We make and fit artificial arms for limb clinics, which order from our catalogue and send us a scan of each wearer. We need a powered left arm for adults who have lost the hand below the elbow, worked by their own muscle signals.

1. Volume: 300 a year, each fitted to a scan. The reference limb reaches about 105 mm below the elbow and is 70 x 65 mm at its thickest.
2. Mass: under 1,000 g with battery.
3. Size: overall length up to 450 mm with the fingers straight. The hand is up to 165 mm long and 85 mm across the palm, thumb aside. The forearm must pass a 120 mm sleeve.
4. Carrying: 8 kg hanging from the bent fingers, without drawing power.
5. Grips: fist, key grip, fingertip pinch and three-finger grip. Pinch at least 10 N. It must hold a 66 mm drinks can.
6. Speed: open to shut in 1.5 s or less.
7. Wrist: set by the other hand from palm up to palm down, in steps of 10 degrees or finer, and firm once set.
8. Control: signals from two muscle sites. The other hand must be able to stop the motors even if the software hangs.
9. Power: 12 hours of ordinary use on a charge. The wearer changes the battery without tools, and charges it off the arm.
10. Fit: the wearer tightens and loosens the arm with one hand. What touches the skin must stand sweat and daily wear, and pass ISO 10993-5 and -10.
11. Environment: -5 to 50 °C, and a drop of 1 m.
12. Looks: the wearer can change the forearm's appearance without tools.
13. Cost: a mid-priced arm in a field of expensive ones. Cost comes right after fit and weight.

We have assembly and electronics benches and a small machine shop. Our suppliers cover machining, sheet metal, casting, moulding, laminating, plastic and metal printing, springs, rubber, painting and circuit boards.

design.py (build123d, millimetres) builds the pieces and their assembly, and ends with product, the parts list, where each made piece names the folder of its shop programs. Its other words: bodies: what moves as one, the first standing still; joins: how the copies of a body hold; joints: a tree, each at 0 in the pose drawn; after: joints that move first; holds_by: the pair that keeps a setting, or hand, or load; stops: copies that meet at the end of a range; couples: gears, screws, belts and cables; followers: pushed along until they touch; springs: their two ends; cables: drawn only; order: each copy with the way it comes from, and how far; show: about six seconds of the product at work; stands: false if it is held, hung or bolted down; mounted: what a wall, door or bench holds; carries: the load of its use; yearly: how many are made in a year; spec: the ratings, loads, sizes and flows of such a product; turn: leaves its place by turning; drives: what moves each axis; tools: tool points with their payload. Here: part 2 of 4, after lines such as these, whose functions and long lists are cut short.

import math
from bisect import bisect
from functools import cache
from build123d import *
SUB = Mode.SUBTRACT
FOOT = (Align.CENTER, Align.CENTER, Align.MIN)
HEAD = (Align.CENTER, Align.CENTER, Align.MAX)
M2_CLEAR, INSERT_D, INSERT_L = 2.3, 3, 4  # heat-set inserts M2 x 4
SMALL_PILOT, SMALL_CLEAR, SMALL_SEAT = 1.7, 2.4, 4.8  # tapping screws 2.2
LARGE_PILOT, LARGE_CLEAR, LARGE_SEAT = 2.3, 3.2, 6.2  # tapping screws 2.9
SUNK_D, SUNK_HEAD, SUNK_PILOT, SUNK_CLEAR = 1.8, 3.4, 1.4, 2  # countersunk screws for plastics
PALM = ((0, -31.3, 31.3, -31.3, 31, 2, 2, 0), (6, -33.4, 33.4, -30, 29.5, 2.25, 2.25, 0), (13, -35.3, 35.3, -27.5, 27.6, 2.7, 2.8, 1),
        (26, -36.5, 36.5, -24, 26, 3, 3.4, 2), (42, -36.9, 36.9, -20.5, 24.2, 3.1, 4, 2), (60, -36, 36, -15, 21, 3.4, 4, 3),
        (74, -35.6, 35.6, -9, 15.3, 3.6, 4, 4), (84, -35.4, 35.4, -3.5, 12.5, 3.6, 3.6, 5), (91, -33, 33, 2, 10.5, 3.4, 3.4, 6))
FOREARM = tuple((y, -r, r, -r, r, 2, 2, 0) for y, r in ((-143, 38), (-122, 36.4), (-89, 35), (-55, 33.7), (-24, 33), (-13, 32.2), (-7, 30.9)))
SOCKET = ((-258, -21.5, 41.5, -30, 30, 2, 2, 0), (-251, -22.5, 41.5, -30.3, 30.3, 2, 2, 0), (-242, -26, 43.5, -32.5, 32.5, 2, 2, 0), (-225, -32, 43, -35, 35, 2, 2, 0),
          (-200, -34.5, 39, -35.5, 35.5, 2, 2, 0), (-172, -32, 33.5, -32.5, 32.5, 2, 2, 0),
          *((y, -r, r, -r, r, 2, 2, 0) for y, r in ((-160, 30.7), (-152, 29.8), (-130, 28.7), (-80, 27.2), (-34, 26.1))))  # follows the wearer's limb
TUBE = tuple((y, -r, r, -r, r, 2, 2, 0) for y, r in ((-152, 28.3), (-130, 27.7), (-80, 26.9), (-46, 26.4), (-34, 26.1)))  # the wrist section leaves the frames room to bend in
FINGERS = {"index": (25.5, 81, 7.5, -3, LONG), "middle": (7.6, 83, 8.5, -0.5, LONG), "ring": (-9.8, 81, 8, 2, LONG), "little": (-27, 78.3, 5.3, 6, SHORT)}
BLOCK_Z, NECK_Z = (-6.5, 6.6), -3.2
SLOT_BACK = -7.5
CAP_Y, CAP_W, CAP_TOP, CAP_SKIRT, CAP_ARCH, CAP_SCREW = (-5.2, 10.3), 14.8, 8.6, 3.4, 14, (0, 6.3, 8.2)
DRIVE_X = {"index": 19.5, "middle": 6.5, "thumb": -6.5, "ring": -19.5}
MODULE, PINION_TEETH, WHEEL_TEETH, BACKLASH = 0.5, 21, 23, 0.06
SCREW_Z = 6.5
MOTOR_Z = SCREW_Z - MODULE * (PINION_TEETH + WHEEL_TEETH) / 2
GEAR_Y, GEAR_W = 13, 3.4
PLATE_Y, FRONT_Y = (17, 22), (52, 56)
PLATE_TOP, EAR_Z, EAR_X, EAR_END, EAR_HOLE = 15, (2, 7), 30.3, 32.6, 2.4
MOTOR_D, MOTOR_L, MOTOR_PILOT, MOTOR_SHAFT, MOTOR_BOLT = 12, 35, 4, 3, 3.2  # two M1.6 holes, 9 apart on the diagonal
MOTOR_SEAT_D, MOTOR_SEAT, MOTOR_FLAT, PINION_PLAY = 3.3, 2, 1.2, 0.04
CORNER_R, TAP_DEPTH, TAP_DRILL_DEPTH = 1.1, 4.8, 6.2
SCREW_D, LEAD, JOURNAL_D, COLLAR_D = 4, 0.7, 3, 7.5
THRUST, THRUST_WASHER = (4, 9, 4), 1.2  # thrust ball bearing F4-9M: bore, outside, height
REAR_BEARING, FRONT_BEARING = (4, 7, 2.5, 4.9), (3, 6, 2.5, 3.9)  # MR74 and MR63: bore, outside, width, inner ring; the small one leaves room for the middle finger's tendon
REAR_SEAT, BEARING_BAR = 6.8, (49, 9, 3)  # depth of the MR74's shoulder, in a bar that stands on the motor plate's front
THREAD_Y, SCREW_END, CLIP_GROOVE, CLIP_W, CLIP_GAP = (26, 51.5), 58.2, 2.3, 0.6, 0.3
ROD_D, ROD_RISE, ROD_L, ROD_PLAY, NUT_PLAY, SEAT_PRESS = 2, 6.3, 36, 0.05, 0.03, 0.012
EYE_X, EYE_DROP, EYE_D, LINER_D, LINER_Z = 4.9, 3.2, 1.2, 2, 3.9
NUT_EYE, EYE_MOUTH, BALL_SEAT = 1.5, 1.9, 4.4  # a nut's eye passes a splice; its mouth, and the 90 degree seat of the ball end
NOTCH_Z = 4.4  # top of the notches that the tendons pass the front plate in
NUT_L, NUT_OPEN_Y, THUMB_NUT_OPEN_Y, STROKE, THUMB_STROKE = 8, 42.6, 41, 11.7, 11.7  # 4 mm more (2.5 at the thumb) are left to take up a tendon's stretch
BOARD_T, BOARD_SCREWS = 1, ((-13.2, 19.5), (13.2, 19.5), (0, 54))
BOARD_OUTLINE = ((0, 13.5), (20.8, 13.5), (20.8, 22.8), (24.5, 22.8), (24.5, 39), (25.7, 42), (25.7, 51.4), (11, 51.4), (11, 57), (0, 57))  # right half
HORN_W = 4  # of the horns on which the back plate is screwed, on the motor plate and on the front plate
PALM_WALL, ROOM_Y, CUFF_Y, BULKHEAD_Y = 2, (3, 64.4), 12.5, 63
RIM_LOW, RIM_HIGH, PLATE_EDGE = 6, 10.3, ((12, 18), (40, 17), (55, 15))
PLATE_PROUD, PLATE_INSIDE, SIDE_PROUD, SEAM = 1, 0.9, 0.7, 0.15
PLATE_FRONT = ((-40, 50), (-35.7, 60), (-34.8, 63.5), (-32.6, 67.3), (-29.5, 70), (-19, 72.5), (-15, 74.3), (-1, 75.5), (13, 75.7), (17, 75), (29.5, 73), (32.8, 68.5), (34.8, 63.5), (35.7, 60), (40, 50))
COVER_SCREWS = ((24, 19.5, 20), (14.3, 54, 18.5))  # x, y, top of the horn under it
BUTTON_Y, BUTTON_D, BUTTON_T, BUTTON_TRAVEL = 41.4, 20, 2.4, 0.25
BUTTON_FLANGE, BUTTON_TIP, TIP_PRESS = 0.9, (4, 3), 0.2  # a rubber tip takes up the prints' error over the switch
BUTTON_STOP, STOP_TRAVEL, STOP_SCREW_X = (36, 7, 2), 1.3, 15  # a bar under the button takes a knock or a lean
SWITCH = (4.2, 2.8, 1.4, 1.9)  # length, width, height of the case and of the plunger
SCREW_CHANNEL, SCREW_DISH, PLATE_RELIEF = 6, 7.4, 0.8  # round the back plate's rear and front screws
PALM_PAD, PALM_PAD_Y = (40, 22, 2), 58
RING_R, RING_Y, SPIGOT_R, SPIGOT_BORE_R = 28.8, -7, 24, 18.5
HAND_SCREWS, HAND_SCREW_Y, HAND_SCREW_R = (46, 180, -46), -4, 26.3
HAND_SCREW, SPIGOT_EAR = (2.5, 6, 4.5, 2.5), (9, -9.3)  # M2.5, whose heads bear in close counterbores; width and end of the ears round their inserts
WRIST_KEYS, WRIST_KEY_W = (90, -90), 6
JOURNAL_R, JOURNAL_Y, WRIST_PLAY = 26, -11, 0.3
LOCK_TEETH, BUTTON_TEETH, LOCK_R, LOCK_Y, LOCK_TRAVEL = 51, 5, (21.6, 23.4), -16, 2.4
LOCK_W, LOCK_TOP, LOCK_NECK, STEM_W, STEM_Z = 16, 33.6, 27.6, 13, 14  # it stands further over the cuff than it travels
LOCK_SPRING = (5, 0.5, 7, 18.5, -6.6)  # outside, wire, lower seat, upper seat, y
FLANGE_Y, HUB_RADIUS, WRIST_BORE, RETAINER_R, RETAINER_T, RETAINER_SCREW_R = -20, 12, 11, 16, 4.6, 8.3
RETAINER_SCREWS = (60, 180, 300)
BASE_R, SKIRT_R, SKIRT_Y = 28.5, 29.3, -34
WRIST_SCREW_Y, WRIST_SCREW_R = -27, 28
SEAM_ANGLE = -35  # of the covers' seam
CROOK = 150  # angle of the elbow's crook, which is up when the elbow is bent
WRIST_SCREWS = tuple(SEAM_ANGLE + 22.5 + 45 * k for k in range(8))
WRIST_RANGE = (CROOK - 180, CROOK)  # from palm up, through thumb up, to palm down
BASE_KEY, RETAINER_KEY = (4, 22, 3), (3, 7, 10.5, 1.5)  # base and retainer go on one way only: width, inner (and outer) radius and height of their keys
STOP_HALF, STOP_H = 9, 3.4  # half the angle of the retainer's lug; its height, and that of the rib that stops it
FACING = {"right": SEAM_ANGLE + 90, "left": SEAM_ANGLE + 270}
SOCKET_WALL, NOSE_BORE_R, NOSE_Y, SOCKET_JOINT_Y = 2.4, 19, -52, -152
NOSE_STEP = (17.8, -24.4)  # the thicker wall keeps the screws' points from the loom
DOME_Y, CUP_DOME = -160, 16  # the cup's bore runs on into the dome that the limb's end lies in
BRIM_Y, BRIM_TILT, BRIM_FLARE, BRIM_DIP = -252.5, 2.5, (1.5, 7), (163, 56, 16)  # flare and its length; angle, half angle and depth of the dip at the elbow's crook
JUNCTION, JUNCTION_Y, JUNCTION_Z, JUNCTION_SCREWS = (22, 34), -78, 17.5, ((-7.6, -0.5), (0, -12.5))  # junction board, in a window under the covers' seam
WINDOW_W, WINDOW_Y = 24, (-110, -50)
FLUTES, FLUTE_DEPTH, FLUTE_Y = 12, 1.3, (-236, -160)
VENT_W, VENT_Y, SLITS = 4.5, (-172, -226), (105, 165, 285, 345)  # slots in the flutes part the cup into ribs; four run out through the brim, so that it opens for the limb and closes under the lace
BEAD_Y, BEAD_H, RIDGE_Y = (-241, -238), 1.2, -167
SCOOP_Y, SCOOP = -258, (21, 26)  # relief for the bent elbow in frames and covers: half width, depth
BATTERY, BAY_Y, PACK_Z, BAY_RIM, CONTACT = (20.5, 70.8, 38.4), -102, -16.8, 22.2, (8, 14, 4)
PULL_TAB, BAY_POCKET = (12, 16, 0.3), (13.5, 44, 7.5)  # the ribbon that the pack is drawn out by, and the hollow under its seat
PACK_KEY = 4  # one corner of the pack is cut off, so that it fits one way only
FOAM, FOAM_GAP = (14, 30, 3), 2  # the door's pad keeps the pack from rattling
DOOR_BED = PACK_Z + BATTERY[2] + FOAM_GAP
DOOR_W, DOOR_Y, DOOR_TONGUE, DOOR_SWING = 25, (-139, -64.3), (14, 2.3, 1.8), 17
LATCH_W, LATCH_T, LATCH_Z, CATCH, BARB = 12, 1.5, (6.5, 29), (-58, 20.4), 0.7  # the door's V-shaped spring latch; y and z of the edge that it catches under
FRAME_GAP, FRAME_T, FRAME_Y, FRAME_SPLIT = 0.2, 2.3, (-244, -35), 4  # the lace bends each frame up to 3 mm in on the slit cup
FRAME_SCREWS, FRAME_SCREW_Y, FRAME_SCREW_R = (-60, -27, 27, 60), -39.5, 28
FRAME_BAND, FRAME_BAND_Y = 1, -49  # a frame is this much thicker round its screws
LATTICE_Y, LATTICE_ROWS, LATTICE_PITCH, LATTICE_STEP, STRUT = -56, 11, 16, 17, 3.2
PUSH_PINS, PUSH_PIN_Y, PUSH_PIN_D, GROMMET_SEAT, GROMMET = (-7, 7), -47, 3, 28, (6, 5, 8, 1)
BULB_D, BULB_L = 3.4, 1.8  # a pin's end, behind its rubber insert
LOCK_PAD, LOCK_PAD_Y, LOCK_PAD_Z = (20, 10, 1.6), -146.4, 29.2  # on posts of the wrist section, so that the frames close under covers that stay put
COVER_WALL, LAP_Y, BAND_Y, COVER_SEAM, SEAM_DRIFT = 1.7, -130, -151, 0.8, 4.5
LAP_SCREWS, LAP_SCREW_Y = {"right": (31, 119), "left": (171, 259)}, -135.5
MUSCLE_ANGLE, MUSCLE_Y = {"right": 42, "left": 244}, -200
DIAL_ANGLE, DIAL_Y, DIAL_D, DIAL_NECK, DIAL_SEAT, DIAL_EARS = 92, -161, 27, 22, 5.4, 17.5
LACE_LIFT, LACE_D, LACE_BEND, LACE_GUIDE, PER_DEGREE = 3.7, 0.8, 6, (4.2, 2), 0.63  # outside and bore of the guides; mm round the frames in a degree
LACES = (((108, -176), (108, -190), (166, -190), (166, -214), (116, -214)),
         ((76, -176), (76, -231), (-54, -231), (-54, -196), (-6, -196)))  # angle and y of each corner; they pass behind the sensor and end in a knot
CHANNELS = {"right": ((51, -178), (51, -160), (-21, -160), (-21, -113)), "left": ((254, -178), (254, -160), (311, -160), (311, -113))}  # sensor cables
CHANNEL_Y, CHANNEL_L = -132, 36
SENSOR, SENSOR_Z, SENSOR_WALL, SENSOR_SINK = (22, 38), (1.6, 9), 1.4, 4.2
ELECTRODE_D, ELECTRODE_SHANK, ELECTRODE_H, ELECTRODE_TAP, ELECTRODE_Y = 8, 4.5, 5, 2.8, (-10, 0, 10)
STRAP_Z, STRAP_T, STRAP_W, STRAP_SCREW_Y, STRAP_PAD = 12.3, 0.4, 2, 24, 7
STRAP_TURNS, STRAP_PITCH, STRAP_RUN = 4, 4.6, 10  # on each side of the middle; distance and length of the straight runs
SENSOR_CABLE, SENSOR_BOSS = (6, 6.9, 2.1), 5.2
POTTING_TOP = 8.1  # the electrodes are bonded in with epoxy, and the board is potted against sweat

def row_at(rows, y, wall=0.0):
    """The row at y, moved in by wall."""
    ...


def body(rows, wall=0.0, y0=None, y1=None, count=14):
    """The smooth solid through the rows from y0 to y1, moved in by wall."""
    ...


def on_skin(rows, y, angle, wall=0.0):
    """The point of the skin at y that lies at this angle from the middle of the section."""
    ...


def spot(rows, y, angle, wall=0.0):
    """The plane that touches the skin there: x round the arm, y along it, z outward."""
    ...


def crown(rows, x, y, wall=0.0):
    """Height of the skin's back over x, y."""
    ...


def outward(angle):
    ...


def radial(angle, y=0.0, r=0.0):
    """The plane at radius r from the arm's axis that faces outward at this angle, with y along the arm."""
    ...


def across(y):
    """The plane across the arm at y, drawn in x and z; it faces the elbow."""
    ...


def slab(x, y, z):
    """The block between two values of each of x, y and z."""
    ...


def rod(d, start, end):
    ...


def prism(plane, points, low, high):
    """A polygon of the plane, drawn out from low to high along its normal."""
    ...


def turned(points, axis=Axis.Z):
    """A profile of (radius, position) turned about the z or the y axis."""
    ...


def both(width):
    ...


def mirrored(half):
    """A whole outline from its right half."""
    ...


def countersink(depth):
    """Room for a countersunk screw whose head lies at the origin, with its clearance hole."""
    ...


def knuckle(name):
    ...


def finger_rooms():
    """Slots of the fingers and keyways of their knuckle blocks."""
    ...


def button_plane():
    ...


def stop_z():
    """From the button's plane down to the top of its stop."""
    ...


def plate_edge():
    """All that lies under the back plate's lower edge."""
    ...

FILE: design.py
def make_back_plate():
    with BuildPart() as plate:
        add(body(PALM, -PLATE_PROUD, CUFF_Y + SEAM, 78))
        for name, (_, _, z, _, _) in FINGERS.items():  # knuckle humps
            rows = []
            for y, half, rise in ((-25, 2.5, -0.4), (-19, 4.3, 0.8), (-13, 5.8, 1.6), (SLOT_BACK + 1, 6.4, 2)):
                p = (knuckle(name) * Pos(0, y, 0)).position
                top = crown(PALM, p.X, p.Y, -PLATE_PROUD) + rise - z
                rows.append((y, -half, half, top - 5, top, 2, 2, top - 3.6))
            add(knuckle(name) * body(tuple(rows), count=5))
        add(body(PALM, PLATE_INSIDE, CUFF_Y - 1, ROOM_Y[1]), mode=SUB)
        add([plate_edge(), prism(Plane.XY, [*PLATE_FRONT, (40, 100), (-40, 100)], 0, 40)], mode=SUB)
        add(finger_rooms(), mode=SUB)
        for name in FINGERS:  # stepped tongues that run up to the knuckle caps
            with Locations(knuckle(name)):
                add([slab(both(wide), (SLOT_BACK - 2, CAP_Y[0] - short), (BLOCK_Z[1] + 0.15, BLOCK_Z[1] + high)) for wide, short, high in ((11, 0.4, 1.05), (5, 1, 1.7))])
        for x, y, horn in COVER_SCREWS:
            with Locations((x, y, horn), (-x, y, horn)):
                Cylinder(3.2, crown(PALM, x + 3.2, y, -PLATE_PROUD) - horn - 0.6, align=FOOT)
                Cylinder(2.9, crown(PALM, x, y, 0) - horn - 0.6, align=FOOT)
                Cylinder(M2_CLEAR / 2, 10, align=FOOT, mode=SUB)
            with Locations((x, y, horn + 2), (-x, y, horn + 2)):
                Cylinder(2.3, 10, align=FOOT, mode=SUB)
        (rear_x, rear_y, _), (front_x, front_y, _) = COVER_SCREWS
        with BuildSketch() as channels:  # from the rear screws to the plate's edge
            with Locations((rear_x, rear_y - 7), (-rear_x, rear_y - 7)):
                SlotCenterToCenter(14, SCREW_CHANNEL, rotation=90)
        add(extrude(channels.sketch, 40, mode=Mode.PRIVATE) - body(PALM, PLATE_RELIEF - PLATE_PROUD, 0, 26, 8), mode=SUB)
        with Locations(*[(x, front_y, crown(PALM, x, front_y, -PLATE_PROUD)) for x in (front_x, -front_x)]):  # dishes of the front screws
            add(turned([(0, -PLATE_RELIEF), (2.2, -PLATE_RELIEF), (SCREW_DISH - 2.2, PLATE_RELIEF), (0, PLATE_RELIEF)]), mode=SUB)
        r = BUTTON_D / 2 + 0.25
        with Locations(button_plane()):  # seat and bevelled rim of the button, and the bosses of its stop
            for x in (-STOP_SCREW_X, STOP_SCREW_X):
                add(rod(5, (x, 0, -1.5), (x, 0, stop_z())))
                add(rod(SUNK_PILOT, (x, 0, -1.3), (x, 0, stop_z())), mode=SUB)
            add(turned([(0, -1.2), (r + 2, -1.2), (r + 2, -BUTTON_T), (0, -BUTTON_T)]))
            add(turned([(0, 2), (r + 3.2, 2), (r, -0.9), (r, -BUTTON_T), (r + 1.4, -BUTTON_T), (r + 1.4, -6), (0, -6)]), mode=SUB)
    return plate.part


def make_side_cover(side):
    with BuildPart() as cover:
        add(body(PALM, -SIDE_PROUD, CUFF_Y + SEAM, BULKHEAD_Y - SEAM, 10))
        add(body(PALM, 1.2, CUFF_Y - 1, BULKHEAD_Y + 1, 10), mode=SUB)
        add(plate_edge(), mode=Mode.INTERSECT)
        add(slab(sorted((0, side * 50)), (0, 100), (RIM_LOW + SEAM, 40)), mode=Mode.INTERSECT)
    return cover.part


def make_right_side_cover():
    return make_side_cover(1)


def make_left_side_cover():
    return make_side_cover(-1)


def button_stem():
    """Length from the button's face to the end of its rubber tip, which presses on the switch."""
    face = button_plane()
    return (face.origin.Z - PLATE_TOP - BOARD_T - SWITCH[3] + TIP_PRESS) / face.z_dir.Z


def switch_y():
    return button_plane().from_local_coords((0, 0, -button_stem())).Y


def make_button():
    with BuildPart() as button:
        r, back, stem, end = BUTTON_D / 2, -BUTTON_T - BUTTON_FLANGE, BUTTON_TIP[0] / 2, BUTTON_TIP[1] - button_stem()
        add(turned([(0, -0.2), (r - 0.6, -0.2), (r, -0.7), (r, -BUTTON_T), (r + 1.3, -BUTTON_T), (r + 1.3, back), (stem, back), (stem, end), (0, end)]))
        with Locations((0, 0, -BUTTON_T)), PolarLocations(r + 1, 3, 90):  # gaps in the flange let the beeper be heard
            Box(2, 6, 2, align=HEAD, mode=SUB)
    return button.part


def make_button_stop():
    """Its upper face looks away from the button."""
    length, wide, thick = BUTTON_STOP
    with BuildPart() as stop:
        with BuildSketch():
            SlotOverall(length, wide)
            Circle(BUTTON_TIP[0] / 2 + 0.4, mode=SUB)
        extrude(amount=thick)
        with Locations((-STOP_SCREW_X, 0, thick), (STOP_SCREW_X, 0, thick)):
            add(countersink(thick), mode=SUB)
    return stop.part


def make_palm_pad():
    with BuildPart() as pad:
        with BuildSketch():
            RectangleRounded(*PALM_PAD[:2], 5)
        extrude(amount=PALM_PAD[2] - 0.6, taper=5)
        with BuildSketch(Plane.XY.offset(PALM_PAD[2] - 0.6)):  # grip ribs
            with GridLocations(0, 4.4, 1, 4):
                SlotOverall(PALM_PAD[0] - 7, 2.6)
        extrude(amount=0.6, taper=20)
    return pad.part


# ================================================================ Motor block
def gear_outline(teeth):
    """Involute teeth of 20 degrees, one of them on +x."""
    pitch_r, pressure = MODULE * teeth / 2, math.radians(20)
    base_r, tip_r, root_r = pitch_r * math.cos(pressure), pitch_r + MODULE, pitch_r - 1.25 * MODULE
    involute = lambda r: math.tan(a := math.acos(min(base_r / r, 1))) - a
    half = lambda r: (math.pi * MODULE / 2 - BACKLASH) / (2 * pitch_r) + involute(pitch_r) - involute(r)
    radii, edges = [root_r + (tip_r - root_r) * k / 5 for k in range(6)], []
    point = lambda r, a: Vector(r * math.cos(a), r * math.sin(a))
    for k in range(teeth):
        a, step = 2 * math.pi * k / teeth, 2 * math.pi / teeth
        edges += [Edge.make_spline([point(r, a - half(r)) for r in radii]), Edge.make_three_point_arc(point(tip_r, a - half(tip_r)), point(tip_r, a), point(tip_r, a + half(tip_r))),
                  Edge.make_spline([point(r, a + half(r)) for r in reversed(radii)]),
                  Edge.make_three_point_arc(point(root_r, a + half(root_r)), point(root_r, a + step / 2), point(root_r, a + step - half(root_r)))]
    return Face(Wire(edges))


def make_pinion():
    with BuildPart() as pinion:
        extrude(gear_outline(PINION_TEETH), GEAR_W, dir=(0, 0, 1))
        with BuildSketch():  # bonded on the flat of the motor's shaft
            Circle((MOTOR_SHAFT + PINION_PLAY) / 2)
            with Locations((MOTOR_FLAT + PINION_PLAY / 2, 0)):
                Rectangle(2, 4, align=(Align.MIN, Align.CENTER), mode=SUB)
        extrude(amount=GEAR_W, mode=SUB)
    return pinion.part


def screw_profile():
    """Radius and height of the lead screw from its collar to its tip; z = 0 is the back of its gear."""
    z = lambda y: y - GEAR_Y
    r, j, groove = SCREW_D / 2, JOURNAL_D / 2, z(FRONT_Y[1]) + CLIP_GAP
    return [(COLLAR_D / 2, GEAR_W), (COLLAR_D / 2, z(PLATE_Y[0])), (r, z(PLATE_Y[0])), (r, z(THREAD_Y[1]) - 0.5), (j, z(THREAD_Y[1])), (j, groove),
            (CLIP_GROOVE / 2, groove), (CLIP_GROOVE / 2, groove + CLIP_W + 0.05), (j, groove + CLIP_W + 0.05), (j, z(SCREW_END) - 0.3), (j - 0.3, z(SCREW_END))]


def make_lead_screw():
    with BuildPart() as screw:
        extrude(gear_outline(WHEEL_TEETH), GEAR_W, dir=(0, 0, 1))
        add(turned([(0, GEAR_W), *screw_profile(), (0, SCREW_END - GEAR_Y)]))
    return screw.part


def nut_circles():
    """Centres of the nut's three rounded corners, and their radius."""
    return [(EYE_X - 0.3, -EYE_DROP + 0.4), (0, ROD_RISE + 0.1), (0.3 - EYE_X, -EYE_DROP + 0.4)], 1.75


def make_nut():
    corners, r = nut_circles()
    with BuildPart() as nut:
        with BuildSketch():
            Polygon(*corners, align=None)
            offset(amount=r)
            Circle(SCREW_D / 2, mode=SUB)
            with Locations((0, ROD_RISE)):
                Circle((ROD_D + NUT_PLAY) / 2, mode=SUB)
        extrude(amount=NUT_L)
        eye, mouth, seat = NUT_EYE / 2, EYE_MOUTH / 2, BALL_SEAT / 2
        with Locations((EYE_X, -EYE_DROP), (-EYE_X, -EYE_DROP)):  # eyes of the tendons, with the seats of their ball ends
            add(turned([(0, 0), (mouth, 0), (eye, mouth - eye), (eye, NUT_L - seat + eye), (seat, NUT_L), (0, NUT_L)]), mode=SUB)
    return nut.part


def plate_outline(front):
    """Right half of a plate's outline in x and z."""
    x, _, top = COVER_SCREWS[front]
    inner, outer = x - HORN_W / 2, x + HORN_W / 2
    horn = [(outer, top), (inner, top), (inner, PLATE_TOP), (0, PLATE_TOP)]
    if front:
        notches = [(7.4, EAR_Z[0]), (9.7, NOTCH_Z), (15.5, NOTCH_Z), (17.8, EAR_Z[0]), (21.2, EAR_Z[0]), (23.5, NOTCH_Z), (26.8, NOTCH_Z), (26.8, EAR_Z[0])]
        return [(0, EAR_Z[0]), *notches, (EAR_END, EAR_Z[0]), (EAR_END, EAR_Z[1]), (26.6, EAR_Z[1]), (26.6, 11), (22.6, PLATE_TOP), (outer, PLATE_TOP), *horn]
    return [(0, -10.4), (18.6, -10.4), (26.6, -5), (26.6, EAR_Z[0]), (EAR_END, EAR_Z[0]), (EAR_END, EAR_Z[1]), (outer, EAR_Z[1]), *horn]


def inside_corners(points):
    """The corners of an anticlockwise outline that a cutter leaves round."""
    turn = lambda a, b, c: (b[0] - a[0]) * (c[1] - b[1]) - (b[1] - a[1]) * (c[0] - b[0])
    return [b for a, b, c in zip(points[-1:] + points, points, points[1:] + points[:1]) if turn(a, b, c) < 0]


def motor_bolts(name):
    """The two screws of a motor; its face is turned so that the lower one lies toward the middle."""
    x = DRIVE_X[name]
    return [(x + way * math.copysign(MOTOR_BOLT, x), MOTOR_Z + way * MOTOR_BOLT) for way in (-1, 1)]


def edge_holes(front):
    """Holes in a plate's upper edge: x, height of the mouth, tapped or not."""
    x, y, top = COVER_SCREWS[front]
    return [(side * x, top, True) for side in (-1, 1)] + [(u, PLATE_TOP, True) for u, v in BOARD_SCREWS if v == y] + [(side * EAR_X, EAR_Z[1], False) for side in (-1, 1)]


def plate_blank(front):
    """A plate with the holes in its edge; it is drawn in x and y, with its bearing seats open toward +z."""
    points, thick = mirrored(plate_outline(front)), (FRONT_Y[1] - FRONT_Y[0] if front else PLATE_Y[1] - PLATE_Y[0])
    with BuildPart() as plate:
        with BuildSketch() as outline:
            Polygon(*points, align=None)
            fillet(outline.vertices().filter_by(lambda v: any(math.dist((v.X, v.Y), p) < 0.01 for p in inside_corners(points))), CORNER_R)
        extrude(outline.sketch, thick, dir=(0, 0, -1))
        for x, top, tapped in edge_holes(front):
            with Locations(Plane((x, top, -thick / 2), z_dir=(0, 1, 0)).location):
                if tapped:
                    add(turned([(0, 0), (1, 0), (1, -TAP_DEPTH), (0.8, -TAP_DEPTH), (0.8, -TAP_DRILL_DEPTH + 0.5), (0, -TAP_DRILL_DEPTH)]), mode=SUB)
                else:
                    Cylinder(EAR_HOLE / 2, EAR_Z[1] - EAR_Z[0], align=HEAD, mode=SUB)
    return plate.part


def make_motor_plate():
    with BuildPart() as plate:
        add(plate_blank(0))
        with Locations((0, SCREW_Z, PLATE_Y[0] - PLATE_Y[1])):
            Box(*BEARING_BAR, align=HEAD)
        with Locations(*[(x, SCREW_Z) for x in DRIVE_X.values()]):
            CounterBoreHole(3, (REAR_BEARING[1] - SEAT_PRESS) / 2, REAR_SEAT)
            Hole((THRUST[1] - SEAT_PRESS) / 2, THRUST[2])
        with Locations(*[(x, SCREW_Z + ROD_RISE) for x in DRIVE_X.values()]):
            Hole((ROD_D + ROD_PLAY) / 2)
        with Locations(*[(x, MOTOR_Z) for x in DRIVE_X.values()]):
            Hole((MOTOR_PILOT + 0.05) / 2)
        with Locations(*[p for name in DRIVE_X for p in motor_bolts(name)]):
            CounterBoreHole(0.9, MOTOR_SEAT_D / 2, MOTOR_SEAT)
    return plate.part


def tendon_eyes():
    """x of each tendon's eye in its nut."""
    return {"index": DRIVE_X["index"] + EYE_X, "middle": DRIVE_X["middle"] + EYE_X, "thumb": DRIVE_X["thumb"] + EYE_X, "ring": DRIVE_X["ring"] + EYE_X, "little": DRIVE_X["ring"] - EYE_X}


def make_front_plate():
    """Its seats face the fingers, so x runs toward the little finger."""
    with BuildPart() as plate:
        add(plate_blank(1))
        with Locations(*[(x, SCREW_Z) for x in DRIVE_X.values()]):
            CounterBoreHole(2.4, (FRONT_BEARING[1] - SEAT_PRESS) / 2, FRONT_BEARING[2])
        with Locations(*[(x, SCREW_Z + ROD_RISE) for x in DRIVE_X.values()]):
            Hole((ROD_D + ROD_PLAY) / 2)
        with Locations((-tendon_eyes()["thumb"], LINER_Z)):  # seat of the thumb tendon's sheath
            CounterBoreHole(0.75, (LINER_D + 0.1) / 2, 2)
    return plate.part


def make_motor():
    """Gearhead, motor and encoder; the shaft leaves toward +z."""
    with BuildPart() as motor:
        r = MOTOR_D / 2
        add(turned([(0, -MOTOR_L), (r - 0.5, -MOTOR_L), (r - 0.5, 4 - MOTOR_L), (r, 4 - MOTOR_L), (r, -8.4), (r - 0.3, -8.2), (r, -8), (r, 0), (MOTOR_PILOT / 2, 0), (MOTOR_PILOT / 2, 1), (0, 1)]))
        with Locations((0, 0, 1)):
            Hole(MOTOR_SHAFT / 2 + 0.02, 5)
        with Locations((MOTOR_BOLT, MOTOR_BOLT), (-MOTOR_BOLT, -MOTOR_BOLT)):
            Hole(0.8, 3)
    return motor.part


def make_motor_shaft():
    end, r = PLATE_Y[1] - GEAR_Y, MOTOR_SHAFT / 2
    with BuildPart() as shaft:
        add(turned([(0, -3.9), (r, -3.9), (r, end - 0.3), (r - 0.3, end), (0, end)]))
        add(slab(both(4), (-2, -MOTOR_FLAT), (end - GEAR_W, end)), mode=SUB)
    return shaft.part


def make_main_board():
    with BuildPart() as board:
        with BuildSketch() as outline:
            Polygon(*mirrored(BOARD_OUTLINE), align=None)
            fillet(outline.vertices(), 1)
            with Locations(*BOARD_SCREWS):
                Circle(1.1, mode=SUB)
        extrude(amount=BOARD_T)
    return board.part


# ================================================================ Wrist
def lock_tooth(angle, play):
    """A tooth of the lock button, or with play its gap in the ring, in x and z."""
    step = 360 / LOCK_TEETH
    corners = ((LOCK_R[0] - 0.3, -0.33), (LOCK_R[1] - 0.2 + play, -0.17), (LOCK_R[1] - 0.2 + play, 0.17), (LOCK_R[0] - 0.3, 0.33))
    return [(r * math.sin(a := math.radians(angle + part * step) + math.copysign(play / 2 / r, part)), r * math.cos(a)) for r, part in corners]


def retainer_key(play):
    wide, inner, outer, high = RETAINER_KEY
    y = FLANGE_Y - WRIST_PLAY
    return slab(both(wide + 2 * play), (y - 1, y + high + play), (inner - play, outer + play))


def base_key(play):
    wide, inner, high = BASE_KEY
    return radial(SEAM_ANGLE) * slab(both(wide + 2 * play), (FLANGE_Y - high - play, FLANGE_Y + 1), (inner - play, JOURNAL_R + 0.4))


def make_wrist_rotor():
    seat_y = FLANGE_Y - WRIST_PLAY
    with BuildPart() as rotor:
        add(turned([(SPIGOT_R + 0.7, 0), (RING_R - 0.5, 0), (RING_R, -0.5), (RING_R, RING_Y), (JOURNAL_R, RING_Y), (JOURNAL_R, JOURNAL_Y + 0.5), (JOURNAL_R - 0.5, JOURNAL_Y), (LOCK_R[0] - 0.6, JOURNAL_Y),
                    (LOCK_R[0] - 0.6, LOCK_Y), (HUB_RADIUS, LOCK_Y), (HUB_RADIUS, seat_y + 0.4), (HUB_RADIUS - 0.4, seat_y), (WRIST_BORE / 2 + 0.6, seat_y), (WRIST_BORE / 2, seat_y + 0.6),
                    (WRIST_BORE / 2, RING_Y - 1), (WRIST_BORE / 2 + 0.8, RING_Y - 0.2), (SPIGOT_R + 0.2, RING_Y - 0.2), (SPIGOT_R + 0.2, -0.5)], Axis.Y))
        add(slab(both(STEM_W + 6), (RING_Y - 1, -0.6), (LOCK_SPRING[2] - 1.4, SPIGOT_R)))  # guide of the lock button
        for a in WRIST_KEYS:
            add(radial(a) * slab(both(WRIST_KEY_W), (RING_Y - 1, -0.6), (SPIGOT_BORE_R + 1, SPIGOT_R + 1)))
        add([slab(both(LOCK_W + 0.5), (RING_Y, 1), (LOCK_NECK - LOCK_TRAVEL, 35)), slab(both(STEM_W + 0.4), (RING_Y + 0.2, 1), (LOCK_SPRING[2], 30)),
             slab(both(STEM_W + 0.4), (LOCK_Y - 1, 1), (STEM_Z - LOCK_TRAVEL - 0.3, LOCK_R[1] + 0.1)), slab(both(STEM_W + 0.4), (-10, 1), (LOCK_SPRING[2], STEM_Z))], mode=SUB)
        for a in HAND_SCREWS:
            with Locations(radial(a, HAND_SCREW_Y, HAND_SCREW_R)):
                Cylinder(HAND_SCREW[2] / 2 + 0.1, 5, align=FOOT, mode=SUB)
                Cylinder(HAND_SCREW[0] / 2 + 0.1, 4, align=HEAD, mode=SUB)
            add(radial(a) * slab(both(SPIGOT_EAR[0] + 0.4), (SPIGOT_EAR[1] - 0.2, RING_Y), (SPIGOT_BORE_R - 1, 30)) & rod(2 * SPIGOT_R + 0.4, (0, -20, 0), (0, 0, 0)), mode=SUB)  # pocket of the spigot's ear
        with BuildSketch(across(seat_y)):
            with Locations(*retainer_screws()):
                Circle(SMALL_PILOT / 2)
        extrude(amount=-9.5, mode=SUB)
        add(retainer_key(0.2), mode=SUB)
        with BuildSketch(across(LOCK_Y)):  # lightening pockets
            with PolarLocations(16.5, 7, 135, 315):
                Circle(3.2)
        extrude(amount=-5.3, mode=SUB)
    return rotor.part


def retainer_screws():
    return [(outward(a).X * RETAINER_SCREW_R, outward(a).Z * RETAINER_SCREW_R) for a in RETAINER_SCREWS]


def make_lock_button():
    y = (RING_Y + 0.4, -0.2)
    with BuildPart() as button:
        add(slab(both(LOCK_W), y, (LOCK_NECK, 40)) & rod(2 * LOCK_TOP, (0, -10, 0), (0, 5, 0)))
        chamfer(button.faces().sort_by(Axis.Z)[-1].edges(), 0.8)
        add(slab(both(STEM_W), y, (STEM_Z, LOCK_NECK)))
        add(slab(both(STEM_W), (LOCK_Y + 0.1, y[0]), (STEM_Z, 30)) & rod(2 * LOCK_R[0] - 0.4, (0, -20, 0), (0, 0, 0)))  # leg and teeth
        add([prism(across(JOURNAL_Y - 0.5), lock_tooth((k - BUTTON_TEETH // 2) * 360 / LOCK_TEETH, 0), 0, JOURNAL_Y - LOCK_Y - 0.6) for k in range(BUTTON_TEETH)])
        with Locations((0, LOCK_SPRING[4], LOCK_SPRING[3])):
            Cylinder(LOCK_SPRING[0] / 2 + 0.25, 10, align=HEAD, mode=SUB)
    return button.part

def make_lock_spring():
    with BuildPart() as spring:
        Cylinder(LOCK_SPRING[0] / 2, LOCK_SPRING[3] - LOCK_SPRING[2], align=FOOT)
        Hole(LOCK_SPRING[0] / 2 - LOCK_SPRING[1])
    return spring.part


def sector(r0, r1, a0, a1, y0, y1):
    profile = Face(Wire.make_polygon([outward(a0) * r + Vector(0, y, 0) for r, y in ((r0, y0), (r1, y0), (r1, y1), (r0, y1))]))
    return Solid.revolve(profile, a1 - a0, Axis.Y)


def make_wrist_base():
    face, bore = RING_Y - 0.02, JOURNAL_R + WRIST_PLAY
    with BuildPart() as base:
        add(turned([(bore + 0.4, face), (BASE_R - 0.3, face), (BASE_R, face - 0.3), (BASE_R, -10), (SKIRT_R, -16), (SKIRT_R, SKIRT_Y), (JOURNAL_R + 0.6, SKIRT_Y), (JOURNAL_R, SKIRT_Y + 0.6),
                    (JOURNAL_R, FLANGE_Y), (HUB_RADIUS + WRIST_PLAY, FLANGE_Y), (HUB_RADIUS + WRIST_PLAY, LOCK_Y - 0.6), (HUB_RADIUS + 0.6, LOCK_Y - 0.2), (LOCK_R[0], LOCK_Y - 0.2),
                    (LOCK_R[0], JOURNAL_Y - 0.3), (bore, JOURNAL_Y - 0.3), (bore, face - 0.4)], Axis.Y))
        add([prism(across(JOURNAL_Y), lock_tooth(k * 360 / LOCK_TEETH, 0.2), 0, JOURNAL_Y - LOCK_Y + 0.2) for k in range(LOCK_TEETH)], mode=SUB)  # internal gear
        add(sector(RETAINER_R + 0.4, NOSE_BORE_R - 0.3, WRIST_RANGE[1] + STOP_HALF, WRIST_RANGE[0] + 360 - STOP_HALF, FLANGE_Y + 1, FLANGE_Y - STOP_H))  # the ends of this rib are the stops
        add(base_key(0))
        for a in WRIST_SCREWS:
            with Locations(radial(a, WRIST_SCREW_Y, WRIST_SCREW_R)):
                Cylinder(LARGE_SEAT / 2, 3, align=FOOT, mode=SUB)
                Cylinder(LARGE_CLEAR / 2, 4, align=HEAD, mode=SUB)
        add([radial(a + step) * slab(both(0.8), (-22, -9), (BASE_R - 0.4, 35)) for a in range(20, 380, 24) for step in (0, 7)], mode=SUB)  # grip lines
    return base.part


def make_wrist_retainer():
    y = FLANGE_Y - WRIST_PLAY
    with BuildPart() as retainer:
        add(turned([(WRIST_BORE / 2, y), (RETAINER_R, y), (RETAINER_R, y - RETAINER_T), (WRIST_BORE / 2 + 0.5, y - RETAINER_T), (WRIST_BORE / 2, y - RETAINER_T + 0.5)], Axis.Y))
        add(sector(RETAINER_R - 1, NOSE_BORE_R - 0.4, -STOP_HALF, STOP_HALF, y - 0.4, y - STOP_H))  # the lug stands clear of the flange, and takes none of the hand's load
        add(retainer_key(0))
        with BuildSketch(across(y)):
            with Locations(*retainer_screws()):
                Circle(SMALL_CLEAR / 2)
        extrude(amount=RETAINER_T, mode=SUB)
    return retainer.part


# ================================================================ Socket and frames
def bay():
    return radial(FACING["left"])


def grommet_places(side):
    return [radial(FACING[side], PUSH_PIN_Y, GROMMET_SEAT).location * Pos(x, 0, 0) for x in PUSH_PINS]


def junction():
    return radial(SEAM_ANGLE, JUNCTION_Y, JUNCTION_Z)


def junction_window(grow):
    with BuildPart() as window:
        with BuildSketch(radial(SEAM_ANGLE, sum(WINDOW_Y) / 2, JUNCTION_Z - 3)):
            RectangleRounded(WINDOW_W + 2 * grow, WINDOW_Y[1] - WINDOW_Y[0] + 2 * grow, 4)
        extrude(amount=25)
    return window.part


def lock_pad_place(side):
    return radial(FACING[side], LOCK_PAD_Y, LOCK_PAD_Z)


def round_lock_pad(side, grow, z):
    return lock_pad_place(side) * slab(both(LOCK_PAD[0] + 2 * grow), both(LOCK_PAD[1] + 2 * grow), z)


def pack_corner(play):
    """The corner that is cut off the pack, in the pack's own frame."""
    x, y = BATTERY[0] / 2 + play, BATTERY[1] / 2 + play
    return prism(Plane.XY, [(x - PACK_KEY - 1, y + 1), (x + 1, y - PACK_KEY - 1), (x + 1, y + 1)], -1, 70)


def make_wrist_socket():
    nose, half, wall = JOURNAL_R - 0.15, BATTERY[1] / 2 + 0.4, BATTERY[0] / 2 + 1.9
    with BuildPart() as socket:
        add(body(TUBE, 0, None, SKIRT_Y - 0.2, 10))
        add(turned([(0, FLANGE_Y), (nose - 0.6, FLANGE_Y), (nose, FLANGE_Y - 0.6), (nose, SKIRT_Y - 1), (0, SKIRT_Y - 1)], Axis.Y))
        add([round_lock_pad(side, 0.4, (-5, 0)) for side in FACING])  # posts of the covers' pads
        room = body(TUBE, SOCKET_WALL, SOCKET_JOINT_Y - 1, NOSE_Y, 8)
        for inner in (slab(both(DOOR_W + 3), (DOOR_Y[0] - DOOR_TONGUE[1] - 1.7, NOSE_Y + 1), (CATCH[1], 40)), slab((-wall, wall), (BAY_Y - half - 1.6, BAY_Y + half + 1.6), (-40, 40))):  # rim and bay
            room -= bay() * inner
        add(room, mode=SUB)
        add(turned([(0, FLANGE_Y), (NOSE_BORE_R, FLANGE_Y), (NOSE_BORE_R, NOSE_STEP[1]), NOSE_STEP, (NOSE_STEP[0], NOSE_Y - 0.5), (0, NOSE_Y - 0.5)], Axis.Y), mode=SUB)
        add(base_key(0.2), mode=SUB)
        seat_r = row_at(SOCKET, DOME_Y)[2] * math.sqrt(1 - ((SOCKET_JOINT_Y - DOME_Y) / CUP_DOME) ** 2)
        with Locations((0, SOCKET_JOINT_Y, 0)):  # conical seat of the cup's dome
            add(turned([(0, -1), (seat_r + 1.15, -1), (seat_r - 2.3, 2), (0, 2)], Axis.Y), mode=SUB)
        with Locations(bay()):  # battery bay with its key, the door's rebate and catch, and the seat of the connector
            add(slab(both(BATTERY[0] + 0.8), (BAY_Y - half, BAY_Y + half), (PACK_Z, 40)) - Pos(0, BAY_Y, PACK_Z) * pack_corner(0.3), mode=SUB)
            add(slab(both(DOOR_W + 0.6), (DOOR_Y[0] - 0.3, DOOR_Y[1] + 0.5), (BAY_RIM, 40)), mode=SUB)
            add(slab(both(DOOR_TONGUE[0] + 0.6), (DOOR_Y[0] - DOOR_TONGUE[1] - 0.4, DOOR_Y[0]), (BAY_RIM, BAY_RIM + DOOR_TONGUE[2] + 0.3)), mode=SUB)
            add([slab(both(LATCH_W + 0.8), (BAY_Y + half + 1.6, CATCH[0]), (CATCH[1] - 1, 40)), slab(both(LATCH_W + 0.8), (CATCH[0] - 1, CATCH[0] + 4.5), (BAY_RIM + 0.8, 40))], mode=SUB)
            add(slab(both(CONTACT[0] + 0.2), (contact_y() - CONTACT[1] / 2 - 0.1, contact_y() + CONTACT[1] / 2 + 0.1), (PACK_Z - CONTACT[2], PACK_Z)), mode=SUB)
            add(slab((CONTACT[0] / 2, wall + 1), (JUNCTION_Y - 5, JUNCTION_Y + 6), (PACK_Z - 4.8, PACK_Z)), mode=SUB)  # the contacts' leads and plug pass here
            add(Pos(0, BAY_Y - 6, PACK_Z) * slab(both(BAY_POCKET[0]), both(BAY_POCKET[1]), (-BAY_POCKET[2], 0)), mode=SUB)
        add(junction_window(0), mode=SUB)
        for x, y in JUNCTION_SCREWS:
            add(junction() * rod(5, (x, y, 0), (x, y, wall - JUNCTION_Z - 0.5)))
            add(junction() * rod(SMALL_PILOT, (x, y, 0), (x, y, -5.7)), mode=SUB)
        add([radial(a, WRIST_SCREW_Y) * rod(LARGE_PILOT, (0, 0, 15), (0, 0, 30)) for a in WRIST_SCREWS], mode=SUB)
        for side, facing in FACING.items():
            add([radial(facing + a, FRAME_SCREW_Y) * rod(LARGE_PILOT, (0, 0, 15), (0, 0, 30)) for a in FRAME_SCREWS], mode=SUB)
            add([place * rod(GROMMET[0] + 0.6, (0, 0, 2), (0, 0, -GROMMET[1] - BULB_L - 0.7)) for place in grommet_places(side)], mode=SUB)
    return socket.part


def make_junction_board():
    with BuildPart() as board:
        with BuildSketch():
            RectangleRounded(*JUNCTION, 1)
            with Locations(*JUNCTION_SCREWS):
                Circle(SMALL_CLEAR / 2, mode=SUB)
        extrude(amount=BOARD_T)
    return board.part


def contact_y():
    return BAY_Y + (BATTERY[1] - CONTACT[1]) / 2


def make_battery_door():
    """It swings on its tongue; a finger draws the latch's tab back."""
    (rear, front), (low, tab), (edge, under) = DOOR_Y, LATCH_Z, CATCH
    bend_r, face, lip = LATCH_T + 0.8, CATCH[0] - 0.3, BAY_RIM + DOOR_TONGUE[2]
    middle = (front + bend_r, low + bend_r)
    with BuildPart() as door:
        add(body(TUBE, 0, rear, front + LATCH_T, 5))
        add(bay() * prism(Plane.XY, mirrored([(DOOR_W / 2, rear), (DOOR_W / 2, front), (LATCH_W / 2, front), (LATCH_W / 2, front + LATCH_T)]), BAY_RIM, 40), mode=Mode.INTERSECT)
        with Locations(bay()):
            add(prism(Plane.YZ, [(rear, lip), (rear + 2, lip + 5), (rear - 1, lip + 5)], -15, 15), mode=SUB)
            add(prism(Plane.YZ, [(rear + 1, BAY_RIM), (rear + 1, lip), (rear - DOOR_TONGUE[1], lip), (rear - DOOR_TONGUE[1], BAY_RIM + 0.8), (rear, BAY_RIM)], *both(DOOR_TONGUE[0])))
            add(slab(both(FOAM[0] + 1), (BAY_Y - FOAM[1] / 2 - 0.5, BAY_Y + FOAM[1] / 2 + 0.5), (BAY_RIM - 1, DOOR_BED)), mode=SUB)  # bed of the pad
        with BuildSketch(bay() * Plane.YZ.location):  # the latch: a leg down, a bend, and a leg up with the barb and the tab
            with Locations(middle):
                Circle(bend_r)
                Circle(bend_r - LATCH_T, mode=SUB)
                Rectangle(10, 5, align=(Align.CENTER, Align.MIN), mode=SUB)
            with Locations((front, middle[1])):
                Rectangle(LATCH_T, lip - middle[1], align=(Align.MIN, Align.MIN))
            Polygon((front + 2 * bend_r - LATCH_T, middle[1]), (front + 2 * bend_r, middle[1]), (face - 0.3, under - 3.4), (edge + BARB, under - 0.6), (edge + BARB, under - 0.05),
                    (face, under - 0.05), (face, tab), (face - LATCH_T, tab), (face - LATCH_T, under), align=None)
        extrude(amount=LATCH_W / 2, both=True)
    return door.part


def sensor_place(side):
    return spot(SOCKET, MUSCLE_Y, MUSCLE_ANGLE[side]).offset(-SENSOR_SINK)


def sensor_window(side, play):
    with BuildPart() as window:
        with BuildSketch(sensor_place(side).offset(-6)):
            RectangleRounded(SENSOR[0] + 2 * play, SENSOR[1] + 2 * play, 5 + play)
        extrude(amount=20)
    return window.part


def scoop(grow):
    with BuildPart() as relief:
        with BuildSketch(radial(SEAM_ANGLE + 180, SCOOP_Y, 15).moved(Location((8, 0, 0)))):
            Ellipse(SCOOP[0] + grow, SCOOP[1] + grow)
        extrude(amount=50)
    return relief.part


def cup_round(share, wall, beyond=0.0):
    """Points round the cup at this share of the way from its dome to its brim; the flutes fade out toward both ends, and the brim flares."""
    (flare, flare_l), (crook, half, deep), count, around = BRIM_FLARE, BRIM_DIP, 6 * FLUTES, []
    for k in range(count):
        angle = 360 * k / count
        off = min(abs((angle - crook + 180) % 360 - 180) / half, 1)
        end = BRIM_Y - BRIM_TILT * outward(angle).X + deep * math.cos(off * math.pi / 2) ** 2
        y = DOME_Y + share * (end - DOME_Y)
        fade = max(min((y - FLUTE_Y[0]) / 12, (FLUTE_Y[1] - y) / 12, 1), 0)
        flute = FLUTE_DEPTH * fade * (1 - math.cos(math.radians(FLUTES * angle))) / 2
        around.append(on_skin(SOCKET, y, angle, wall + flute - flare * max(1 - (y - end) / flare_l, 0) ** 2) - Vector(0, beyond, 0))
    return around


def cup_rounds(wall):
    """The rounds of the cup's skin, moved in by wall, from the end of its dome to its brim."""
    foot = cup_round(0, wall)
    dome = [[Vector(p.X * math.cos(a), DOME_Y + (CUP_DOME - wall) * math.sin(a), p.Z * math.cos(a)) for p in foot] for a in map(math.radians, (80, 72, 60, 48, 36, 24, 12))]
    return dome + [cup_round(share, wall) for share in [k / 14 for k in range(13)] + [0.9, 0.935, 0.965, 0.985, 1]]


def closed_curve(around):
    return Wire([Edge.make_spline(around, periodic=True, parameters=list(range(len(around) + 1)))])


def cup_shell():
    """One skin, from the outside of the dome over the round lip and back to its inside."""
    r = SOCKET_WALL / 2
    lip = [cup_round(1, r - r * math.cos(a), r * math.sin(a)) for a in map(math.radians, (45, 90, 135))]
    return Solid.make_loft([closed_curve(around) for around in cup_rounds(0.05) + lip + cup_rounds(SOCKET_WALL)[::-1]])


def cup_keys():
    """The bead and the two ridges that key the cup in the frames."""
    keys = [body(SOCKET, -BEAD_H, *BEAD_Y, 2) - body(SOCKET, 1, BEAD_Y[0] - 1, BEAD_Y[1] + 1, 3) - scoop(3)]
    for facing in FACING.values():
        top = on_skin(SOCKET, RIDGE_Y, facing).dot(outward(facing))
        keys.append(radial(facing, RIDGE_Y) * slab(both(3), both(8), (top - 1.6, top + 1.6)))
    return keys


def vent(angle):
    """The slot in the flute at this angle."""
    start, end = (on_skin(SOCKET, y, angle) for y in (VENT_Y[0], BRIM_Y if angle in SLITS else VENT_Y[1]))
    along = (end - start).normalized()
    with BuildPart() as slot:
        with BuildSketch(Plane(start, along, outward(angle) - along * along.dot(outward(angle)))):
            length = (end - start).length + (10 if angle in SLITS else 0)
            SlotCenterPoint((length / 2, 0), (0, 0), VENT_W)
        extrude(amount=10, both=True)
    return slot.part


def make_elbow_socket():
    with BuildPart() as cup:
        add(cup_shell())
        add(cup_keys())
        add([sensor_window(side, 1) for side in FACING], mode=SUB)
        add([vent(a) for a in range(180 // FLUTES, 360, 360 // FLUTES) if all(abs(a - m) > 30 for m in MUSCLE_ANGLE.values())], mode=SUB)
    return cup.part


def rounded_way(corners, lift, step=5.0, radius=7.0):
    """Points along the socket, lifted off it, through corners of (angle, y) that are rounded."""
    flat = [Vector(a * PER_DEGREE, y) for a, y in corners]
    line = Wire.make_polygon(flat, close=False)
    marks = [line.position_at(k / (count := round(line.length))) for k in range(round(line.length) + 1)]
    reach = round(radius / 2)
    soft = [sum(near := marks[k - (n := min(reach, k, count - k)):k + n + 1], Vector()) / len(near) for k in range(count + 1)]
    picked = [soft[round(k * count / (last := round(count / step)))] for k in range(round(count / step) + 1)]
    return [on_skin(SOCKET, p.Y, p.X / PER_DEGREE, -lift) for p in picked]


def lace_bends(corners):
    """For each corner of a lace: its angle and y, and the plane of its guide, in which the lace turns about the origin from +x to +y."""
    bends = []
    for before, corner, after in zip(corners, corners[1:], corners[2:]):
        coming, going = (Vector((b[0] - a[0]) * PER_DEGREE, b[1] - a[1]).normalized() for a, b in ((before, corner), (corner, after)))
        shift = (going - coming) * LACE_BEND * (1 - math.sqrt(0.5))
        plane = spot(SOCKET, corner[1] + shift.Y, corner[0] + shift.X / PER_DEGREE, -LACE_LIFT)
        along = lambda way: plane.x_dir * way.X + plane.y_dir * way.Y
        bends.append((corner, Plane(plane.origin + along(going - coming) * LACE_BEND * math.sqrt(0.5), along(-going), along(-going).cross(along(coming)))))
    return bends


def lace_guides(side, d):
    """The curved guides on a frame, the eyes that a long run passes and those that hold the knots, as solids of this diameter."""
    mine = lambda angle: outward(angle).dot(outward(FACING[side])) > 0
    elbow = Solid.revolve(Face(Wire.make_circle(d / 2, Plane.XZ.shift_origin((LACE_BEND, 0, 0)))), 90, Axis.Z)
    long = 4 + LACE_GUIDE[0] - d
    eyes = [spot(SOCKET, y, angle, -LACE_LIFT) * rod(d, (-long / 2, 0, 0), (long / 2, 0, 0)) for angle, y in lace_eyes() if mine(angle)]
    return eyes + [plane * elbow for corners in LACES for (angle, _), plane in lace_bends(corners) if mine(angle)]


def lace_eyes():
    return [corners[-1] for corners in LACES] + [(angle, LACES[1][1][1]) for angle in (20, -14)]


def dial_place():
    return spot(SOCKET, DIAL_Y, DIAL_ANGLE, -DIAL_SEAT)


def lattice(side):
    """The triangular openings of a frame, clear of all that is fixed to it."""
    facing = FACING[side]
    busy = [(MUSCLE_ANGLE[side], MUSCLE_Y, 32, 34), (CROOK, SCOOP_Y, 60, SCOOP[1] + 24), (facing, RIDGE_Y, 14, 12), (facing, LOCK_PAD_Y, 60, 15), (SEAM_ANGLE, sum(WINDOW_Y) / 2, 45, 40),
            *((a, y, 18, 15) for a, y in [*lace_eyes(), *(corner for corners in LACES for corner in corners[1:-1])]),
            (DIAL_ANGLE, DIAL_Y, 30, 27) if side == "right" else (facing, sum(DOOR_Y) / 2, 42, 55)]
    holes = []
    for row in range(LATTICE_ROWS):
        y0 = LATTICE_Y - row * LATTICE_PITCH
        for k in range(-3, 4):
            a, (tip, foot) = facing + k * LATTICE_STEP, (y0, y0 - LATTICE_PITCH)[::1 if (row + k) % 2 else -1]
            y = (tip + 2 * foot) / 3
            if not any(abs((a - b + 180) % 360 - 180) < wide and abs(y - v) < long for b, v, wide, long in busy):
                plane = spot(SOCKET, y, a)
                corners = [plane.to_local_coords(on_skin(SOCKET, v, b)) for b, v in ((a, tip), (a - LATTICE_STEP, foot), (a + LATTICE_STEP, foot))]
                holes.append(prism(plane, [(c.X * (f := 1 - 1.5 * STRUT / LATTICE_PITCH), c.Y * f) for c in corners], -3, 6))
    return holes


def beside(side, edge):
    """All that lies behind the edge of a frame or cover; edge: (height toward that side, y), from the wrist to the elbow."""
    out = outward(FACING[side])
    return prism(Plane((0, 0, 0), out, out.cross(Vector(0, 1, 0))), [*edge, (-90, edge[-1][1]), (-90, edge[0][1])], -80, 80)


def make_frame(side):
    facing, outer = FACING[side], -FRAME_GAP - FRAME_T
    middle = lambda y: sum(row_at(SOCKET, y)[1:3]) / 2 * outward(facing).X
    with BuildPart() as frame:
        add(body(SOCKET, outer, *FRAME_Y, 36))
        add(body(SOCKET, outer - BEAD_H, BEAD_Y[0] - 1.8, BEAD_Y[1] + 1.8, 3))  # rim round the bead's groove
        add(body(SOCKET, outer - FRAME_BAND, FRAME_BAND_Y, FRAME_Y[1] - 0.6, 3))
        for y in (-STRAP_SCREW_Y, STRAP_SCREW_Y):
            add(sensor_place(side) * rod(STRAP_PAD, (0, y, 0), (0, y, STRAP_Z)))
        add(lace_guides(side, LACE_GUIDE[0]))
        add(lace_guides(side, LACE_GUIDE[1]), mode=SUB)
        add([place * rod(GROMMET[2] + 1, (0, 0, 0), (0, 0, -5)) for place in grommet_places(side)])
        if side == "right":
            with BuildSketch(dial_place()):
                Circle(DIAL_NECK / 2)
                SlotOverall(2 * DIAL_EARS + 6, 7, rotation=90)
            extrude(amount=-9)
        for wall in (-1.7, 1.7):  # channel of the sensor's cable
            add(spot(SOCKET, CHANNEL_Y, CHANNELS[side][-1][0], outer) * slab(sorted((wall * 0.7, wall * 1.3)), both(CHANNEL_L), (-1, 1.5)))
        add(body(SOCKET, -FRAME_GAP - 0.05, FRAME_Y[0] - 1, FRAME_Y[1] + 1, 40), mode=SUB)
        add(body(SOCKET, -BEAD_H - FRAME_GAP, BEAD_Y[0] - 0.3, BEAD_Y[1] + 0.3, 2), mode=SUB)
        add(beside(side, [(middle(y) + FRAME_SPLIT, y) for y in (-30, -160, -205, -250)]), mode=SUB)
        cuts = [scoop(5), sensor_window(side, 0.6), junction_window(0.5), round_lock_pad(side, 1.2, (-10, 10)), radial(facing, RIDGE_Y) * slab(both(3.4), both(8.4), (20, 45))]
        cuts += [sensor_place(side) * rod(INSERT_D, (0, y, STRAP_Z), (0, y, STRAP_Z - INSERT_L - 1)) for y in (-STRAP_SCREW_Y, STRAP_SCREW_Y)]
        cuts += [place * turned([(0, 3), (GROMMET[2] / 2 + 0.3, 3), (GROMMET[2] / 2 + 0.3, 0), (GROMMET[0] / 2 + 0.05, 0), (GROMMET[0] / 2 + 0.05, -8), (0, -8)]) for place in grommet_places(side)]
        cuts += [radial(facing + a, FRAME_SCREW_Y, FRAME_SCREW_R) * turned([(0, 3), (LARGE_SEAT / 2, 3), (LARGE_SEAT / 2, 0), (LARGE_CLEAR / 2, 0), (LARGE_CLEAR / 2, -4), (0, -4)]) for a in FRAME_SCREWS]
        if side == "right":
            cuts += [dial_place() * rod(SUNK_PILOT, (0, y, 1), (0, y, -8)) for y in (-DIAL_EARS, DIAL_EARS)]
            cuts.append(dial_place() * slab(both(DIAL_NECK + 1), both(2 * DIAL_EARS + 7), (0, 5)))
        else:
            cuts.append(bay() * slab(both(DOOR_W + 2), (DOOR_Y[0] - 2, CATCH[0] + 4.5), (10, 40)))
        add(cuts, mode=SUB)
        add(lattice(side), mode=SUB)
    return frame.part


def make_right_frame():
    return make_frame("right")


def make_left_frame():
    return make_frame("left")


def make_grommet():
    d, deep, flange, thick = GROMMET
    bore = PUSH_PIN_D / 2 - 0.1
    with BuildPart() as grommet:
        with BuildSketch(Plane.XZ):
            Polygon((bore + 0.5, thick), (bore, thick - 0.5), (bore, -deep), (d / 2 - 0.6, -deep), (d / 2, 0.6 - deep), (d / 2, 0), (flange / 2, 0), (flange / 2, thick), align=None)
        revolve(axis=Axis.Z)
    return grommet.part


# ================================================================ Muscle sensors
def make_electrode():
    r, shank = ELECTRODE_D / 2, ELECTRODE_SHANK / 2
    with BuildPart() as electrode:
        Cylinder(r, SENSOR_Z[0], align=FOOT)
        fillet(electrode.edges().sort_by(Axis.Z)[0], 1)
        add(turned([(0, SENSOR_Z[0]), (shank, SENSOR_Z[0]), (shank, ELECTRODE_H - 0.3), (shank - 0.3, ELECTRODE_H), (0, ELECTRODE_H)]))
        with Locations((0, 0, ELECTRODE_H)):
            add(turned([(0, 0), (1, 0), (1, -ELECTRODE_TAP), (0.8, -ELECTRODE_TAP), (0.8, -ELECTRODE_TAP - 0.8), (0, -ELECTRODE_TAP - 1.3)]), mode=SUB)
    return electrode.part


def make_sensor_enclosure():
    with BuildPart() as tub:
        with BuildSketch(Plane.XY.offset(SENSOR_Z[0])):
            RectangleRounded(*SENSOR, 5)
        extrude(amount=SENSOR_Z[1] - SENSOR_Z[0])
        fillet(tub.edges().group_by(Axis.Z)[0], 1.2)
        with BuildSketch(Plane.XY.offset(SENSOR_Z[0] + SENSOR_WALL)):
            RectangleRounded(SENSOR[0] - 2 * SENSOR_WALL, SENSOR[1] - 2 * SENSOR_WALL, 5 - SENSOR_WALL)
        extrude(amount=10, mode=SUB)
        with Locations(*[(0, y, SENSOR_Z[0]) for y in ELECTRODE_Y]):
            Cylinder(ELECTRODE_SHANK / 2 + 1.3, ELECTRODE_H - SENSOR_Z[0], align=FOOT)
            Cylinder(ELECTRODE_SHANK / 2 + 0.1, 10, align=FOOT, mode=SUB)
        x, z, d = SENSOR_CABLE
        add(slab((x - d / 2 - 0.2, x + d / 2 + 0.2), (10, 25), (z - d / 2 - 0.2, 12)), mode=SUB)
    return tub.part


def make_sensor_potting():
    x, z, d = SENSOR_CABLE
    floor = SENSOR_Z[0] + SENSOR_WALL
    with BuildPart() as potting:
        with BuildSketch(Plane.XY.offset(floor)):
            RectangleRounded(*SENSOR, 5)
        extrude(amount=POTTING_TOP - floor)
        add([make_sensor_enclosure(), Pos(0, 0, ELECTRODE_H) * make_sensor_board(), slab((x - d / 2, x + d / 2), (14.2, 25), (ELECTRODE_H + BOARD_T, z + d / 6))], mode=SUB)
        with Locations(*[(0, y, floor) for y in ELECTRODE_Y]):
            Cylinder(ELECTRODE_SHANK / 2 + 0.1, ELECTRODE_H + BOARD_T + 1.6 - floor, align=FOOT, mode=SUB)
    return potting.part


def make_sensor_cover():
    with BuildPart() as lid:
        with BuildSketch(Plane.XY.offset(SENSOR_Z[1])):
            RectangleRounded(*SENSOR, 5)
        extrude(amount=1.2)
        chamfer(lid.edges().group_by(Axis.Z)[-1], 0.4)
        with BuildSketch(Plane.XY.offset(SENSOR_Z[1])):
            RectangleRounded(SENSOR[0] - 2 * SENSOR_WALL - 0.3, SENSOR[1] - 2 * SENSOR_WALL - 0.3, 5 - SENSOR_WALL)
        extrude(amount=-0.5)
        with Locations((0, 0, STRAP_Z)):  # the boss that it hangs and rocks on
            Cylinder(SENSOR_BOSS / 2, STRAP_Z - POTTING_TOP, align=HEAD)
            Cylinder(SMALL_PILOT / 2, 5, align=HEAD, mode=SUB)
    return lid.part


def make_sensor_strap():
    last = STRAP_TURNS * STRAP_PITCH
    with BuildPart() as strap:
        with BuildSketch() as leaf:
            with GridLocations(0, STRAP_PITCH, 1, 2 * STRAP_TURNS - 1):
                Rectangle(STRAP_RUN, STRAP_W)
            with BuildSketch(mode=Mode.PRIVATE) as turn:
                Circle((STRAP_PITCH + STRAP_W) / 2)
                Circle((STRAP_PITCH - STRAP_W) / 2, mode=SUB)
                split(bisect_by=Plane.YZ)
            for k in range(-STRAP_TURNS, STRAP_TURNS):
                add(Pos(0, (k + 0.5) * STRAP_PITCH) * Rot(0, 0, 180 * k) * Pos(STRAP_RUN / 2, 0) * turn.sketch)
            with PolarLocations(0, 2):  # the ends, which are also the sensor's stops
                Polygon((-STRAP_RUN / 2, last - STRAP_W / 2), (STRAP_PAD / 2, last - STRAP_W / 2), (STRAP_PAD / 2, STRAP_SCREW_Y), (-STRAP_PAD / 2, STRAP_SCREW_Y),
                        (-STRAP_PAD / 2, last + STRAP_W / 2), (-STRAP_RUN / 2, last + STRAP_W / 2), align=None)
            with GridLocations(0, 2 * STRAP_SCREW_Y, 1, 2):
                Circle(STRAP_PAD / 2)
            Circle(SENSOR_BOSS / 2)
            fillet(leaf.vertices().filter_by(lambda v: abs(v.X) < STRAP_RUN / 2 - 0.1 and 0.1 < abs(v.Y) < STRAP_SCREW_Y - 0.1), 1)
            with GridLocations(0, STRAP_SCREW_Y, 1, 3):
                Circle(SMALL_CLEAR / 2, mode=SUB)
        extrude(amount=STRAP_T)
    return strap.part


def make_sensor_board():
    with BuildPart() as board:
        with BuildSketch():
            RectangleRounded(SENSOR[0] - 2 * SENSOR_WALL - 0.6, SENSOR[1] - 2 * SENSOR_WALL - 0.6, 3.5)
            with Locations(*[(0, y) for y in ELECTRODE_Y]):
                Circle(1.1, mode=SUB)
        extrude(amount=BOARD_T)
    return board.part


# ================================================================ Covers
def other_half(side):
    way = 1 if side == "right" else -1
    return beside(side, [(COVER_SEAM / 2, 20), (COVER_SEAM / 2, FOREARM[0][0]), (COVER_SEAM / 2 + way * SEAM_DRIFT, -260)])


def lap_screw_place(angle):
    return spot(FOREARM, LAP_SCREW_Y, angle, 0.45)


def ring_mark(outer, inner, depth):
    return turned([(inner / 2, 2), (outer / 2, 2), (outer / 2, -depth), (inner / 2, -depth)])
